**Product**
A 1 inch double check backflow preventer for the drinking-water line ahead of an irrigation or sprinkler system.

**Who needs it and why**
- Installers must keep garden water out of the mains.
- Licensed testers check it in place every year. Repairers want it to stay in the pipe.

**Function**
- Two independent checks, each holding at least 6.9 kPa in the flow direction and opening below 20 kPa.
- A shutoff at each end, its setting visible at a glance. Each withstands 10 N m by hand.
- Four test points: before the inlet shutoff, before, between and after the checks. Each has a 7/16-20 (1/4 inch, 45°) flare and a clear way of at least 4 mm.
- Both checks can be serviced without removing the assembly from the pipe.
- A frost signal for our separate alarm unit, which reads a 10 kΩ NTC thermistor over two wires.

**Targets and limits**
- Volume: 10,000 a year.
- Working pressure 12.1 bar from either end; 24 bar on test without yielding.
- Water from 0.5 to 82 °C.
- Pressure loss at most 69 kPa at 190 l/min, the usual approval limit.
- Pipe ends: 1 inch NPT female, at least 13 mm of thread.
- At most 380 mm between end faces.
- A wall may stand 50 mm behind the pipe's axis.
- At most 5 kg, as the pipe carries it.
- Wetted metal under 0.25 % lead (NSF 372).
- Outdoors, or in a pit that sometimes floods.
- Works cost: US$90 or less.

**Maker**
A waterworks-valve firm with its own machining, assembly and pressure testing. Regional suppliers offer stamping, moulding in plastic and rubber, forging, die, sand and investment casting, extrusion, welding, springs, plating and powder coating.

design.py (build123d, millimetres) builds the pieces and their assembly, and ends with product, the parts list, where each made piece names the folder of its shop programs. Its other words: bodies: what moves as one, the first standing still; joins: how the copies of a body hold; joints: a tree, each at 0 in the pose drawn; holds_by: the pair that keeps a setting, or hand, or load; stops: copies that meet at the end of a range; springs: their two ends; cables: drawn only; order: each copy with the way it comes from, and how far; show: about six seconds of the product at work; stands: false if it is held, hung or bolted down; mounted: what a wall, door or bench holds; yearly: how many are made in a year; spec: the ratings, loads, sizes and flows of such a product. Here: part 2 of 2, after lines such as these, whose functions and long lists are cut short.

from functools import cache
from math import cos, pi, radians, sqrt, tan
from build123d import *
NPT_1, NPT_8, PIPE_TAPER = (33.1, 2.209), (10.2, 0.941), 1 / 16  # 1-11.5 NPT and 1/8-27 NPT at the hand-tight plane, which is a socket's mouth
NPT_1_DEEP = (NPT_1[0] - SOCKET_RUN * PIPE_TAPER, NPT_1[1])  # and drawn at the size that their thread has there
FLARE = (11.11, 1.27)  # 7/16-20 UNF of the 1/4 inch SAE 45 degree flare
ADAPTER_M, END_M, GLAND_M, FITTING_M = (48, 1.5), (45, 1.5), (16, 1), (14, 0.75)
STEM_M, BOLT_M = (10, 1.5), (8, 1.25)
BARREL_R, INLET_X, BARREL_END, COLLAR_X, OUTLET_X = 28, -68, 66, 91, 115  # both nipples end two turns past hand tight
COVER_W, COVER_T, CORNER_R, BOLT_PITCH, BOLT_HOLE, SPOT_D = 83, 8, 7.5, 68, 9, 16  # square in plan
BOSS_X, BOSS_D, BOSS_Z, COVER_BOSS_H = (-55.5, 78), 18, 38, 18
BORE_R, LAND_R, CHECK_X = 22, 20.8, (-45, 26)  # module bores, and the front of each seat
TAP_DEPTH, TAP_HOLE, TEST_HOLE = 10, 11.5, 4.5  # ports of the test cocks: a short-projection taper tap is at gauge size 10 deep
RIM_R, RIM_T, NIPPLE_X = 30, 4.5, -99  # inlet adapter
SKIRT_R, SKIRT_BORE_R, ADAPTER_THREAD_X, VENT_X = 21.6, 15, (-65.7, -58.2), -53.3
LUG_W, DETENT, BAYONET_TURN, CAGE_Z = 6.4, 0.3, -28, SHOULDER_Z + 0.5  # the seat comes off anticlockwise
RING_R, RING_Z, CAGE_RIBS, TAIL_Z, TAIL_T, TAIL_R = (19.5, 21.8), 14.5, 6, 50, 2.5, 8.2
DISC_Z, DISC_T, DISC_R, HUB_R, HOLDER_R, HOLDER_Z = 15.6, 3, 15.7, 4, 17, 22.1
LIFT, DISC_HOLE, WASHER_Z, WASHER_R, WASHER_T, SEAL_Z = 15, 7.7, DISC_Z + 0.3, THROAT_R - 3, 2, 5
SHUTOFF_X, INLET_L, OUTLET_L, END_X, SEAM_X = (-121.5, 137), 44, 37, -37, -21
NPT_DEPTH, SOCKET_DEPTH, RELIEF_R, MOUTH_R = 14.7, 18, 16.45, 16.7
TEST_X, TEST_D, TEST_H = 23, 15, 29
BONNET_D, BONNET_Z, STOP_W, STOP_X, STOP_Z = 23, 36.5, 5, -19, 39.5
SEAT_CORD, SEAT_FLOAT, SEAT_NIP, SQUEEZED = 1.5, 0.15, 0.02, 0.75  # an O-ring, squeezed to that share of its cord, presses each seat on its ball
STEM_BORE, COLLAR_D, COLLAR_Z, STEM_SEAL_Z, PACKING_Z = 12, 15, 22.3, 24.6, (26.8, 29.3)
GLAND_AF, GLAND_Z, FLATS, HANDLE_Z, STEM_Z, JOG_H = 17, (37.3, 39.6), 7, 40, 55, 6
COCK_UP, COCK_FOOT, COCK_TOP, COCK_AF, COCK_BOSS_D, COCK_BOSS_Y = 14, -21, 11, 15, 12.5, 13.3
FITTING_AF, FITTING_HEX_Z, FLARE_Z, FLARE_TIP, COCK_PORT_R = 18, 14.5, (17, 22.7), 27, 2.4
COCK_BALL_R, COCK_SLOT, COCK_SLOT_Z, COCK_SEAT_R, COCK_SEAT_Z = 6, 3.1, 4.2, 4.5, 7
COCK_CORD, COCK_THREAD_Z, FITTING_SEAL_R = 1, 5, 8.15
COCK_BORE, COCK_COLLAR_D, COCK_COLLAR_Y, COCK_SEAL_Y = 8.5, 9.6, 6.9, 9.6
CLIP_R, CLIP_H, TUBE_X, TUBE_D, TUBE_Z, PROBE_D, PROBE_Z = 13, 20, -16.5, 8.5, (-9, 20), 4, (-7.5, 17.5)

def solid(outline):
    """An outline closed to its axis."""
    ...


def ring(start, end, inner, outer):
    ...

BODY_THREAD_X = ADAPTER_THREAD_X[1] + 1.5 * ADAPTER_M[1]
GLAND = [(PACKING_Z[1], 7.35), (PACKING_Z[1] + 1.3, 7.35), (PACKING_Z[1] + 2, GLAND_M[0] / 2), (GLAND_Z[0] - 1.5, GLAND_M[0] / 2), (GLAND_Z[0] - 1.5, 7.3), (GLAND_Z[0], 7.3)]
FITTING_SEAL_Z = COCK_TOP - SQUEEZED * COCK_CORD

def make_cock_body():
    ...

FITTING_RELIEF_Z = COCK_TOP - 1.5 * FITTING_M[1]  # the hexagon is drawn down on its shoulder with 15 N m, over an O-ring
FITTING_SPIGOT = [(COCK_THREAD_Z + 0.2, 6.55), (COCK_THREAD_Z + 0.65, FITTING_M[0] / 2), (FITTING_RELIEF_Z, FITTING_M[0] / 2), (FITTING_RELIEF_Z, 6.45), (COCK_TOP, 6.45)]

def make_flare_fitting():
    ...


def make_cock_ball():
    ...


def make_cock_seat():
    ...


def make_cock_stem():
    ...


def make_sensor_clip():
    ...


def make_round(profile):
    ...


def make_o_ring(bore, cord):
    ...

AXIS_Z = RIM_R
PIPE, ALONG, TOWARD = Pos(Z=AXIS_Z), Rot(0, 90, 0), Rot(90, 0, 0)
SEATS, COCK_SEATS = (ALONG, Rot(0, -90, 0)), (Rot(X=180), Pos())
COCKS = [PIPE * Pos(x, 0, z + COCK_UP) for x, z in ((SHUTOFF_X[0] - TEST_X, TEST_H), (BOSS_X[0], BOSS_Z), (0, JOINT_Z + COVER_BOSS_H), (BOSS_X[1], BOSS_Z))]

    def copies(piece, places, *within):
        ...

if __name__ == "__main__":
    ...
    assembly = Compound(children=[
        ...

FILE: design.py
        *copies(make_cock_body(), COCKS),  # Cock body
        *copies(make_flare_fitting(), COCKS),  # Flare fitting
        *copies(make_o_ring(14, COCK_CORD), COCKS, Pos(Z=(FITTING_SEAL_Z + COCK_TOP) / 2)),  # Fitting O-ring
        *copies(make_cock_ball(), COCKS, TOWARD),  # Cock ball
        *copies(make_cock_seat(), COCKS, *COCK_SEATS),  # Cock seat

        *copies(make_o_ring(7, COCK_CORD), COCKS, *[way * Pos(Z=COCK_SEAT_Z - SQUEEZED * COCK_CORD / 2) for way in COCK_SEATS]),  # Cock seat O-ring
        *copies(make_cock_stem(), COCKS, TOWARD),  # Cock stem
        *copies(make_o_ring(6, 1.5), COCKS, TOWARD * Pos(Z=COCK_SEAL_Y)),  # Cock O-ring
        *copies(make_round(ring(-COCK_UP, 3 - COCK_UP, NPT_8[0] / 2, 5.6)), COCKS),  # Thread tape
        COCKS[2] * make_sensor_clip(),  # Sensor clip-1
        COCKS[2] * Pos(TUBE_X) * make_round(solid([(z, PROBE_D / 2) for z in PROBE_Z])),  # Thermistor-1
    ])


def made(name, material, finish, **more):
    return {name: {"folder": name.lower().replace(" ", "_"), "material": material, "finish": finish, **more}}


def thread(size, male, start, end, axis=2, at=(0, 0, 0)):
    ends = [[v if k == axis else at[k] for k in range(3)] for v in (start, end)]
    return {"male": male, "d": size[0], "pitch": size[1], "from": ends[0], "to": ends[1]}


def put(*copies, way, travel=60, **more):
    return {"put": list(copies), "from": way, "travel": travel, **more}


def group(name, first, *steps):
    return {"group": name, "steps": [{"put": [first]}, *steps]}


def seat_steps(seat, n, way):
    return put(f"{seat} O-ring-{n}", way=way), put(f"{seat}-{n}", way=way)


def shutoff_steps(n, body, out):
    """out: the way along x in which its pipe end looks."""
    inward, front = [-out, 0, 0], [0, -1, 0]
    return group(
        f"shutoff {n}", body, *seat_steps("Ball seat", 2 * n - 1, inward),
        group(f"stem {n}", f"Stem-{n}", put(f"Stem O-ring-{n}", way=front)), {"put": [f"@stem {n}"], "path": [[0, 35, 0], [-out * 50, 0, 0]]},
        # the stem is turned shut while the ball slides over its tongue, and both are then turned open
        put(f"Ball-{n}", way=inward, turn={"at": [SHUTOFF_X[n - 1], 0, AXIS_Z], "axis": [0, 1, 0], "angle": 90}),
        group(f"end {n}", f"End piece-{n}", *seat_steps("Ball seat", 2 * n, [out, 0, 0])), put(f"@end {n}", way=inward),
        put(f"Packing-{n}", way=front), put(f"Gland-{n}", way=front),
        # the grips are moulded in place, not slid on
        group(f"handle {n}", f"Handle-{n}", put(f"Pierced grip-{n}", way=[out, 0, 0]), put(f"Slotted grip-{n}", way=inward)),
        put(f"@handle {n}", way=front), put(f"Handle nut-{n}", way=front))


def cock_steps(n):
    return group(
        f"cock {n}", f"Cock body-{n}",
        group(f"cock stem {n}", f"Cock stem-{n}", put(f"Cock O-ring-{n}", way=[0, -1, 0])), {"put": [f"@cock stem {n}"], "path": [[0, 8.8, 0], [0, 0, 30]]},
        *seat_steps("Cock seat", 2 * n - 1, UP), put(f"Cock ball-{n}", way=UP), put(f"Fitting O-ring-{n}", way=UP),
        group(f"fitting {n}", f"Flare fitting-{n}", *seat_steps("Cock seat", 2 * n, [0, 0, -1])), put(f"@fitting {n}", way=UP),
        {"put": [f"Thread tape-{n}"], "in_place": "wound"})  # it seals the whole taper; only the turns that show are drawn


def check_steps(n):
    return group(
        f"check {n}", f"Cage-{n}", put(f"Spring-{n}", way=UPSTREAM),
        group(f"poppet {n}", f"Disc holder-{n}", *[put(f"{piece}-{n}", way=UPSTREAM) for piece in ("Disc", "Disc washer", "Disc screw")]),
        put(f"@poppet {n}", way=UPSTREAM),
        put(f"Check seat-{n}", way=UPSTREAM, turn={"at": [0, 0, AXIS_Z], "axis": [1, 0, 0], "angle": BAYONET_TURN}), put(f"Seat O-ring-{n}", way=UPSTREAM))


UP, UPSTREAM, TWO, FOUR = [0, 0, 1], [-1, 0, 0], (1, 2), (1, 2, 3, 4)
LEAD_FREE = "phosphor bronze"
BRONZE, BRIGHT = (LEAD_FREE, "#a89068 bronze"), (LEAD_FREE, "#d4ac50 bronze")
FILLED = ("PP-GF30", "dark grey plastic")
STRONG = ("PPS-GF40", "dark grey plastic")
EPDM = {"material": "rubber EPDM", "finish": "black rubber"}
SHUTOFF_BODIES, LOWERED_X = ("Inlet shutoff-1", "Outlet shutoff-1"), -25
SENSOR_Z = COCKS[2].position.Z
MAIN = {"of": "water", "bar": 12.1, "in": [SHUTOFF_X[0] - INLET_L + 3, 0, AXIS_Z], "out": [SHUTOFF_X[1] + OUTLET_L - 3, 0, AXIS_Z]}
BACKFLOW = {**MAIN, "in": MAIN["out"], "out": MAIN["in"]}
BACK_THRUST, HAND_TORQUE = round(MAIN["bar"] / 10 * pi * BORE_R**2), 10  # N on the second module; N m on a handle
SEALED = [("Inlet adapter-1", "Body-1"), ("End piece-1", "Inlet adapter-1"), ("End piece-2", "Body-1"),
          *[(f"End piece-{n}", body) for n, body in zip(TWO, SHUTOFF_BODIES)], *[(f"Flare fitting-{n}", f"Cock body-{n}") for n in FOUR]]
FLOWING, TESTING = {f"check {n}": LIFT for n in TWO}, {f"cock {n}": 90 for n in FOUR}

product = {
    "name": "Double check valve backflow preventer, 1 inch",
    "yearly": 10000,
    "pieces": {
        **made("Body", *BRONZE, threads=[thread(ADAPTER_M, False, INLET_X, BODY_THREAD_X, 0), thread(NPT_1, True, COLLAR_X, OUTLET_X, 0),
                                         *[thread(NPT_8, False, BOSS_Z, BOSS_Z - TAP_DEPTH, at=(x, 0, 0)) for x in BOSS_X]]),
        **made("Inlet adapter", *BRONZE, threads=[thread(ADAPTER_M, True, *ADAPTER_THREAD_X, 0), thread(NPT_1, True, NIPPLE_X, INLET_X - RIM_T, 0)]),
        **made("Cover", *BRONZE, threads=[thread(NPT_8, False, COVER_BOSS_H, COVER_BOSS_H - TAP_DEPTH)]),
        **made("Data plate", "stainless steel 304", "stainless steel"),
        **made("Retainer", *STRONG),
        **made("Check seat", *FILLED),
        **made("Cage", "acetal (POM)", "white plastic"),
        **made("Disc holder", *STRONG),
        **made("Disc", "silicone", "red rubber"),
        **made("Disc washer", "stainless steel 304", "stainless steel"),
        **made("Spring", "stainless steel 304", "stainless steel"),
        **made("Inlet shutoff", *BRONZE, threads=[thread(END_M, False, SEAM_X, -10, 0), thread(GLAND_M, False, BONNET_Z, PACKING_Z[1]), thread(NPT_1_DEEP, False, INLET_L, INLET_L - NPT_DEPTH, 0),
                                                  thread(NPT_8, False, -TEST_H, TAP_DEPTH - TEST_H, 1, (TEST_X, 0, 0))]),
        **made("Outlet shutoff", *BRONZE, threads=[thread(END_M, False, SEAM_X, -10, 0), thread(GLAND_M, False, BONNET_Z, PACKING_Z[1]), thread(NPT_1_DEEP, False, OUTLET_L, OUTLET_L - NPT_DEPTH, 0)]),
        **made("End piece", *BRONZE, threads=[thread(END_M, True, -18.5, -11, 0), thread(NPT_1, False, END_X, END_X + NPT_DEPTH, 0)]),
        **made("Ball", LEAD_FREE, "chrome"),
        **made("Ball seat", "PTFE", "white plastic"),
        **made("Stem", *BRIGHT, threads=[thread(STEM_M, True, HANDLE_Z + 2.5, STEM_Z)]),
        **made("Packing", "PTFE", "white plastic"),
        **made("Gland", "brass C360", "brass", threads=[thread(GLAND_M, True, GLAND[1][0], GLAND[3][0])]),
        **made("Handle", "stainless steel 304", "stainless steel"),  # sheet cold-rolled to at least 355 MPa
        **made("Pierced grip", "PVC", "#07492f plastic"),
        **made("Slotted grip", "PVC", "#07492f plastic"),
        **made("Cock body", *BRONZE, threads=[thread(NPT_8, True, COCK_FOOT, -11.5), thread(FITTING_M, False, FITTING_SEAL_Z, COCK_THREAD_Z)]),
        **made("Flare fitting", *BRIGHT, threads=[thread(FITTING_M, True, FITTING_SPIGOT[0][0], FITTING_RELIEF_Z), thread(FLARE, True, *FLARE_Z)]),
        **made("Cock ball", LEAD_FREE, "chrome"),
        **made("Cock seat", "PTFE", "white plastic"),
        **made("Cock stem", *BRIGHT),
        **made("Sensor clip", "PA6", "black plastic"),
        "Cover bolt": {"bought": "ISO4017 M8x18", "material": "stainless steel 304", "finish": "stainless steel"},
        "Handle nut": {"bought": "ISO7040 M10", "material": "stainless steel 304", "finish": "stainless steel"},
        "Disc screw": {"bought": "TAPPING 2.9x9.5", "material": "stainless steel 304", "finish": "stainless steel"},
        "Drive screw": {"bought": "drive screw with knurled shank, type U, No. 2 x 3/16", "material": "stainless steel 304", "finish": "stainless steel", "grams": 0.2},
        "Adapter O-ring": {"bought": "ORING 49.5x1.5", **EPDM},
        "Cover O-ring": {"bought": "ORING 73x2.5", **EPDM},
        "Seat O-ring": {"bought": "ORING 39.5x2.5", **EPDM},
        "Stem O-ring": {"bought": "ORING 9.5x1.5", **EPDM},
        "Cock O-ring": {"bought": "ORING 6x1.5", **EPDM},
        "Ball seat O-ring": {"bought": "ORING 30x1.5", **EPDM},
        "Cock seat O-ring": {"bought": "ORING 7x1", **EPDM},
        "Fitting O-ring": {"bought": "ORING 14x1", **EPDM},
        "Thread tape": {"bought": "PTFE thread seal tape", "material": "PTFE", "finish": "white plastic", "grams": 0.1},

        "Thermistor": {"bought": "NTC thermistor probe 10 kOhm, 4 x 25, two leads", "material": "stainless steel 304", "finish": "stainless steel", "grams": 2},
    },

    "bodies": {
        "frame": ["Body-1"],  # each check module has 0.4 of end play in it, and each ball floats on its tongue
        **{f"handle {n}": [f"{piece}-{n}" for piece in ("Stem", "Stem O-ring", "Ball", "Handle", "Pierced grip", "Slotted grip", "Handle nut")] for n in TWO},
        **{f"poppet {n}": [f"{piece}-{n}" for piece in ("Disc holder", "Disc", "Disc washer", "Disc screw")] for n in TWO},
        **{f"plug {n}": [f"{piece}-{n}" for piece in ("Cock stem", "Cock O-ring", "Cock ball")] for n in FOUR},
    },
    "joins": [
        *[[f"{grip}-{n}", f"Handle-{n}", "overmould"] for grip in ("Pierced grip", "Slotted grip") for n in TWO],
        *[[f"Check seat-{n}", f"Cage-{n}", "snap"] for n in TWO],  # a bayonet that the spring holds behind two pips
        *[[*pair, "glue"] for pair in SEALED],  # screwed, then sealed and locked by anaerobic compound
        *[[f"Drive screw-{n}", "Body-1", "press"] for n in TWO],
        ["Sensor clip-1", "Cock body-3", "snap"],
        ["Thermistor-1", "Sensor clip-1", "glue"],  # potted in epoxy with the roots of its leads
    ],
    "joints": [
        *[{"name": f"shutoff {n}", "type": "hinge", "on": "frame", "moves": f"handle {n}", "at": [x, 0, AXIS_Z], "axis": [0, 1, 0], "range": [0, 90],
           "holds_by": [f"Packing-{n}", f"Stem-{n}"]} for n, x in zip(TWO, SHUTOFF_X)],  # the squeezed seats hold too, here and in the cocks
        *[{"name": f"check {n}", "type": "slide", "on": "frame", "moves": f"poppet {n}", "at": [x + HOLDER_Z, 0, AXIS_Z], "axis": [1, 0, 0], "range": [0, LIFT]}
          for n, x in zip(TWO, CHECK_X)],
        *[{"name": f"cock {n}", "type": "hinge", "on": "frame", "moves": f"plug {n}", "at": list(place.position), "axis": [0, 1, 0],
           "holds_by": [f"Cock O-ring-{n}", f"Cock body-{n}"]} for n, place in zip(FOUR, COCKS)],
    ],
    "stops": [
        *[{"joint": f"shutoff {n}", "at": at, "between": [f"Handle-{n}", body]} for n, body in zip(TWO, SHUTOFF_BODIES) for at in (0, 90)],
        *[{"joint": f"check {n}", "at": 0, "between": [f"Disc-{n}", f"Check seat-{n}"]} for n in TWO],
        *[{"joint": f"check {n}", "at": LIFT, "between": [f"Disc holder-{n}", f"Cage-{n}"]} for n in TWO],
    ],
    "springs": [{"copy": f"Spring-{n}", "from": ["frame", [x + TAIL_Z - TAIL_T, 0, AXIS_Z]], "to": [f"poppet {n}", [x + HOLDER_Z, 0, AXIS_Z]]} for n, x in zip(TWO, CHECK_X)],
    "cables": [  # both leads end free, for an alarm unit that is sold apart
        {"d": 1.2, "finish": "black rubber", "through": [
            ["frame", [TUBE_X + side, 0, SENSOR_Z + PROBE_Z[0]], [0, 0, -1]], ["frame", [-11.5, 6, SENSOR_Z - 15.5 + side], [1, 1, 0]],
            ["frame", [-3 - side, 13, SENSOR_Z - 6], [0.4, 0, 1]], ["frame", [-1 - side, 13, SENSOR_Z + 29.5 + side], UP]]} for side in (-0.65, 0.65)],
    "order": [
        {"put": ["Body-1"]}, put("Adapter O-ring-1", way=UPSTREAM), put("Inlet adapter-1", way=UPSTREAM),  # threaded pieces are screwed in, not pushed
        put("Data plate-1", way=UP), put("Drive screw-1", "Drive screw-2", way=UP),
        *[step for n in (2, 1) for step in (check_steps(n), {"put": [f"@check {n}"], "path": [[LOWERED_X - CHECK_X[n - 1], 0, 0], [0, 0, 80]]})],
        put("Retainer-1", way=UP, travel=80),
        *[cock_steps(n) for n in FOUR], put("@cock 2", way=UP), put("@cock 4", way=UP),
        put("Cover O-ring-1", way=UP), put("Cover-1", way=UP), put(*[f"Cover bolt-{n}" for n in FOUR], way=UP), put("@cock 3", way=UP),
        shutoff_steps(1, SHUTOFF_BODIES[0], -1), put("@shutoff 1", way=UPSTREAM), put("@cock 1", way=UP),
        shutoff_steps(2, SHUTOFF_BODIES[1], 1), put("@shutoff 2", way=[1, 0, 0]),
        group("sensor", "Sensor clip-1", put("Thermistor-1", way=[0, 0, -1])), put("@sensor", way=[0, -1, 0]),
    ],
    "show": [
        {"move": FLOWING, "seconds": 0.6}, {"move": {"shutoff 2": 90, "check 1": 0, "check 2": 0}, "seconds": 1.2}, {"move": {"shutoff 1": 90}, "seconds": 1.2},
        {"move": TESTING, "seconds": 0.8}, {"move": {f"cock {n}": 0 for n in FOUR}, "seconds": 0.8},
        {"move": {"shutoff 1": 0, "shutoff 2": 0, **FLOWING}, "seconds": 1.4},
    ],
    "stands": False, "mounted": list(SHUTOFF_BODIES),
    "spec": {
        "size": [346, COVER_W / 2 + STEM_Z, 132.5],
        "mates": [[body, "1 NPT"] for body in SHUTOFF_BODIES],
        "loads": [*[{"in": copy, "bar": MAIN["bar"]} for copy in ("Body-1", *SHUTOFF_BODIES)], {"joint": "shutoff 2", "newton_metres": HAND_TORQUE},
                  {"on": "Check seat-2", "newtons": BACK_THRUST, "way": UPSTREAM}],
        "flows": [{**MAIN, "open": FLOWING, "shut": {**FLOWING, "shutoff 1": 90, "shutoff 2": 90}},
                  {**BACKFLOW, "open": FLOWING, "shut": {check: 0 for check in FLOWING}},
                  {**MAIN, "out": [BOSS_X[1], 0, COCKS[3].position.Z + FLARE_TIP - 2], "open": {**FLOWING, **TESTING}, "shut": FLOWING, "bore": 4}],
    },
}
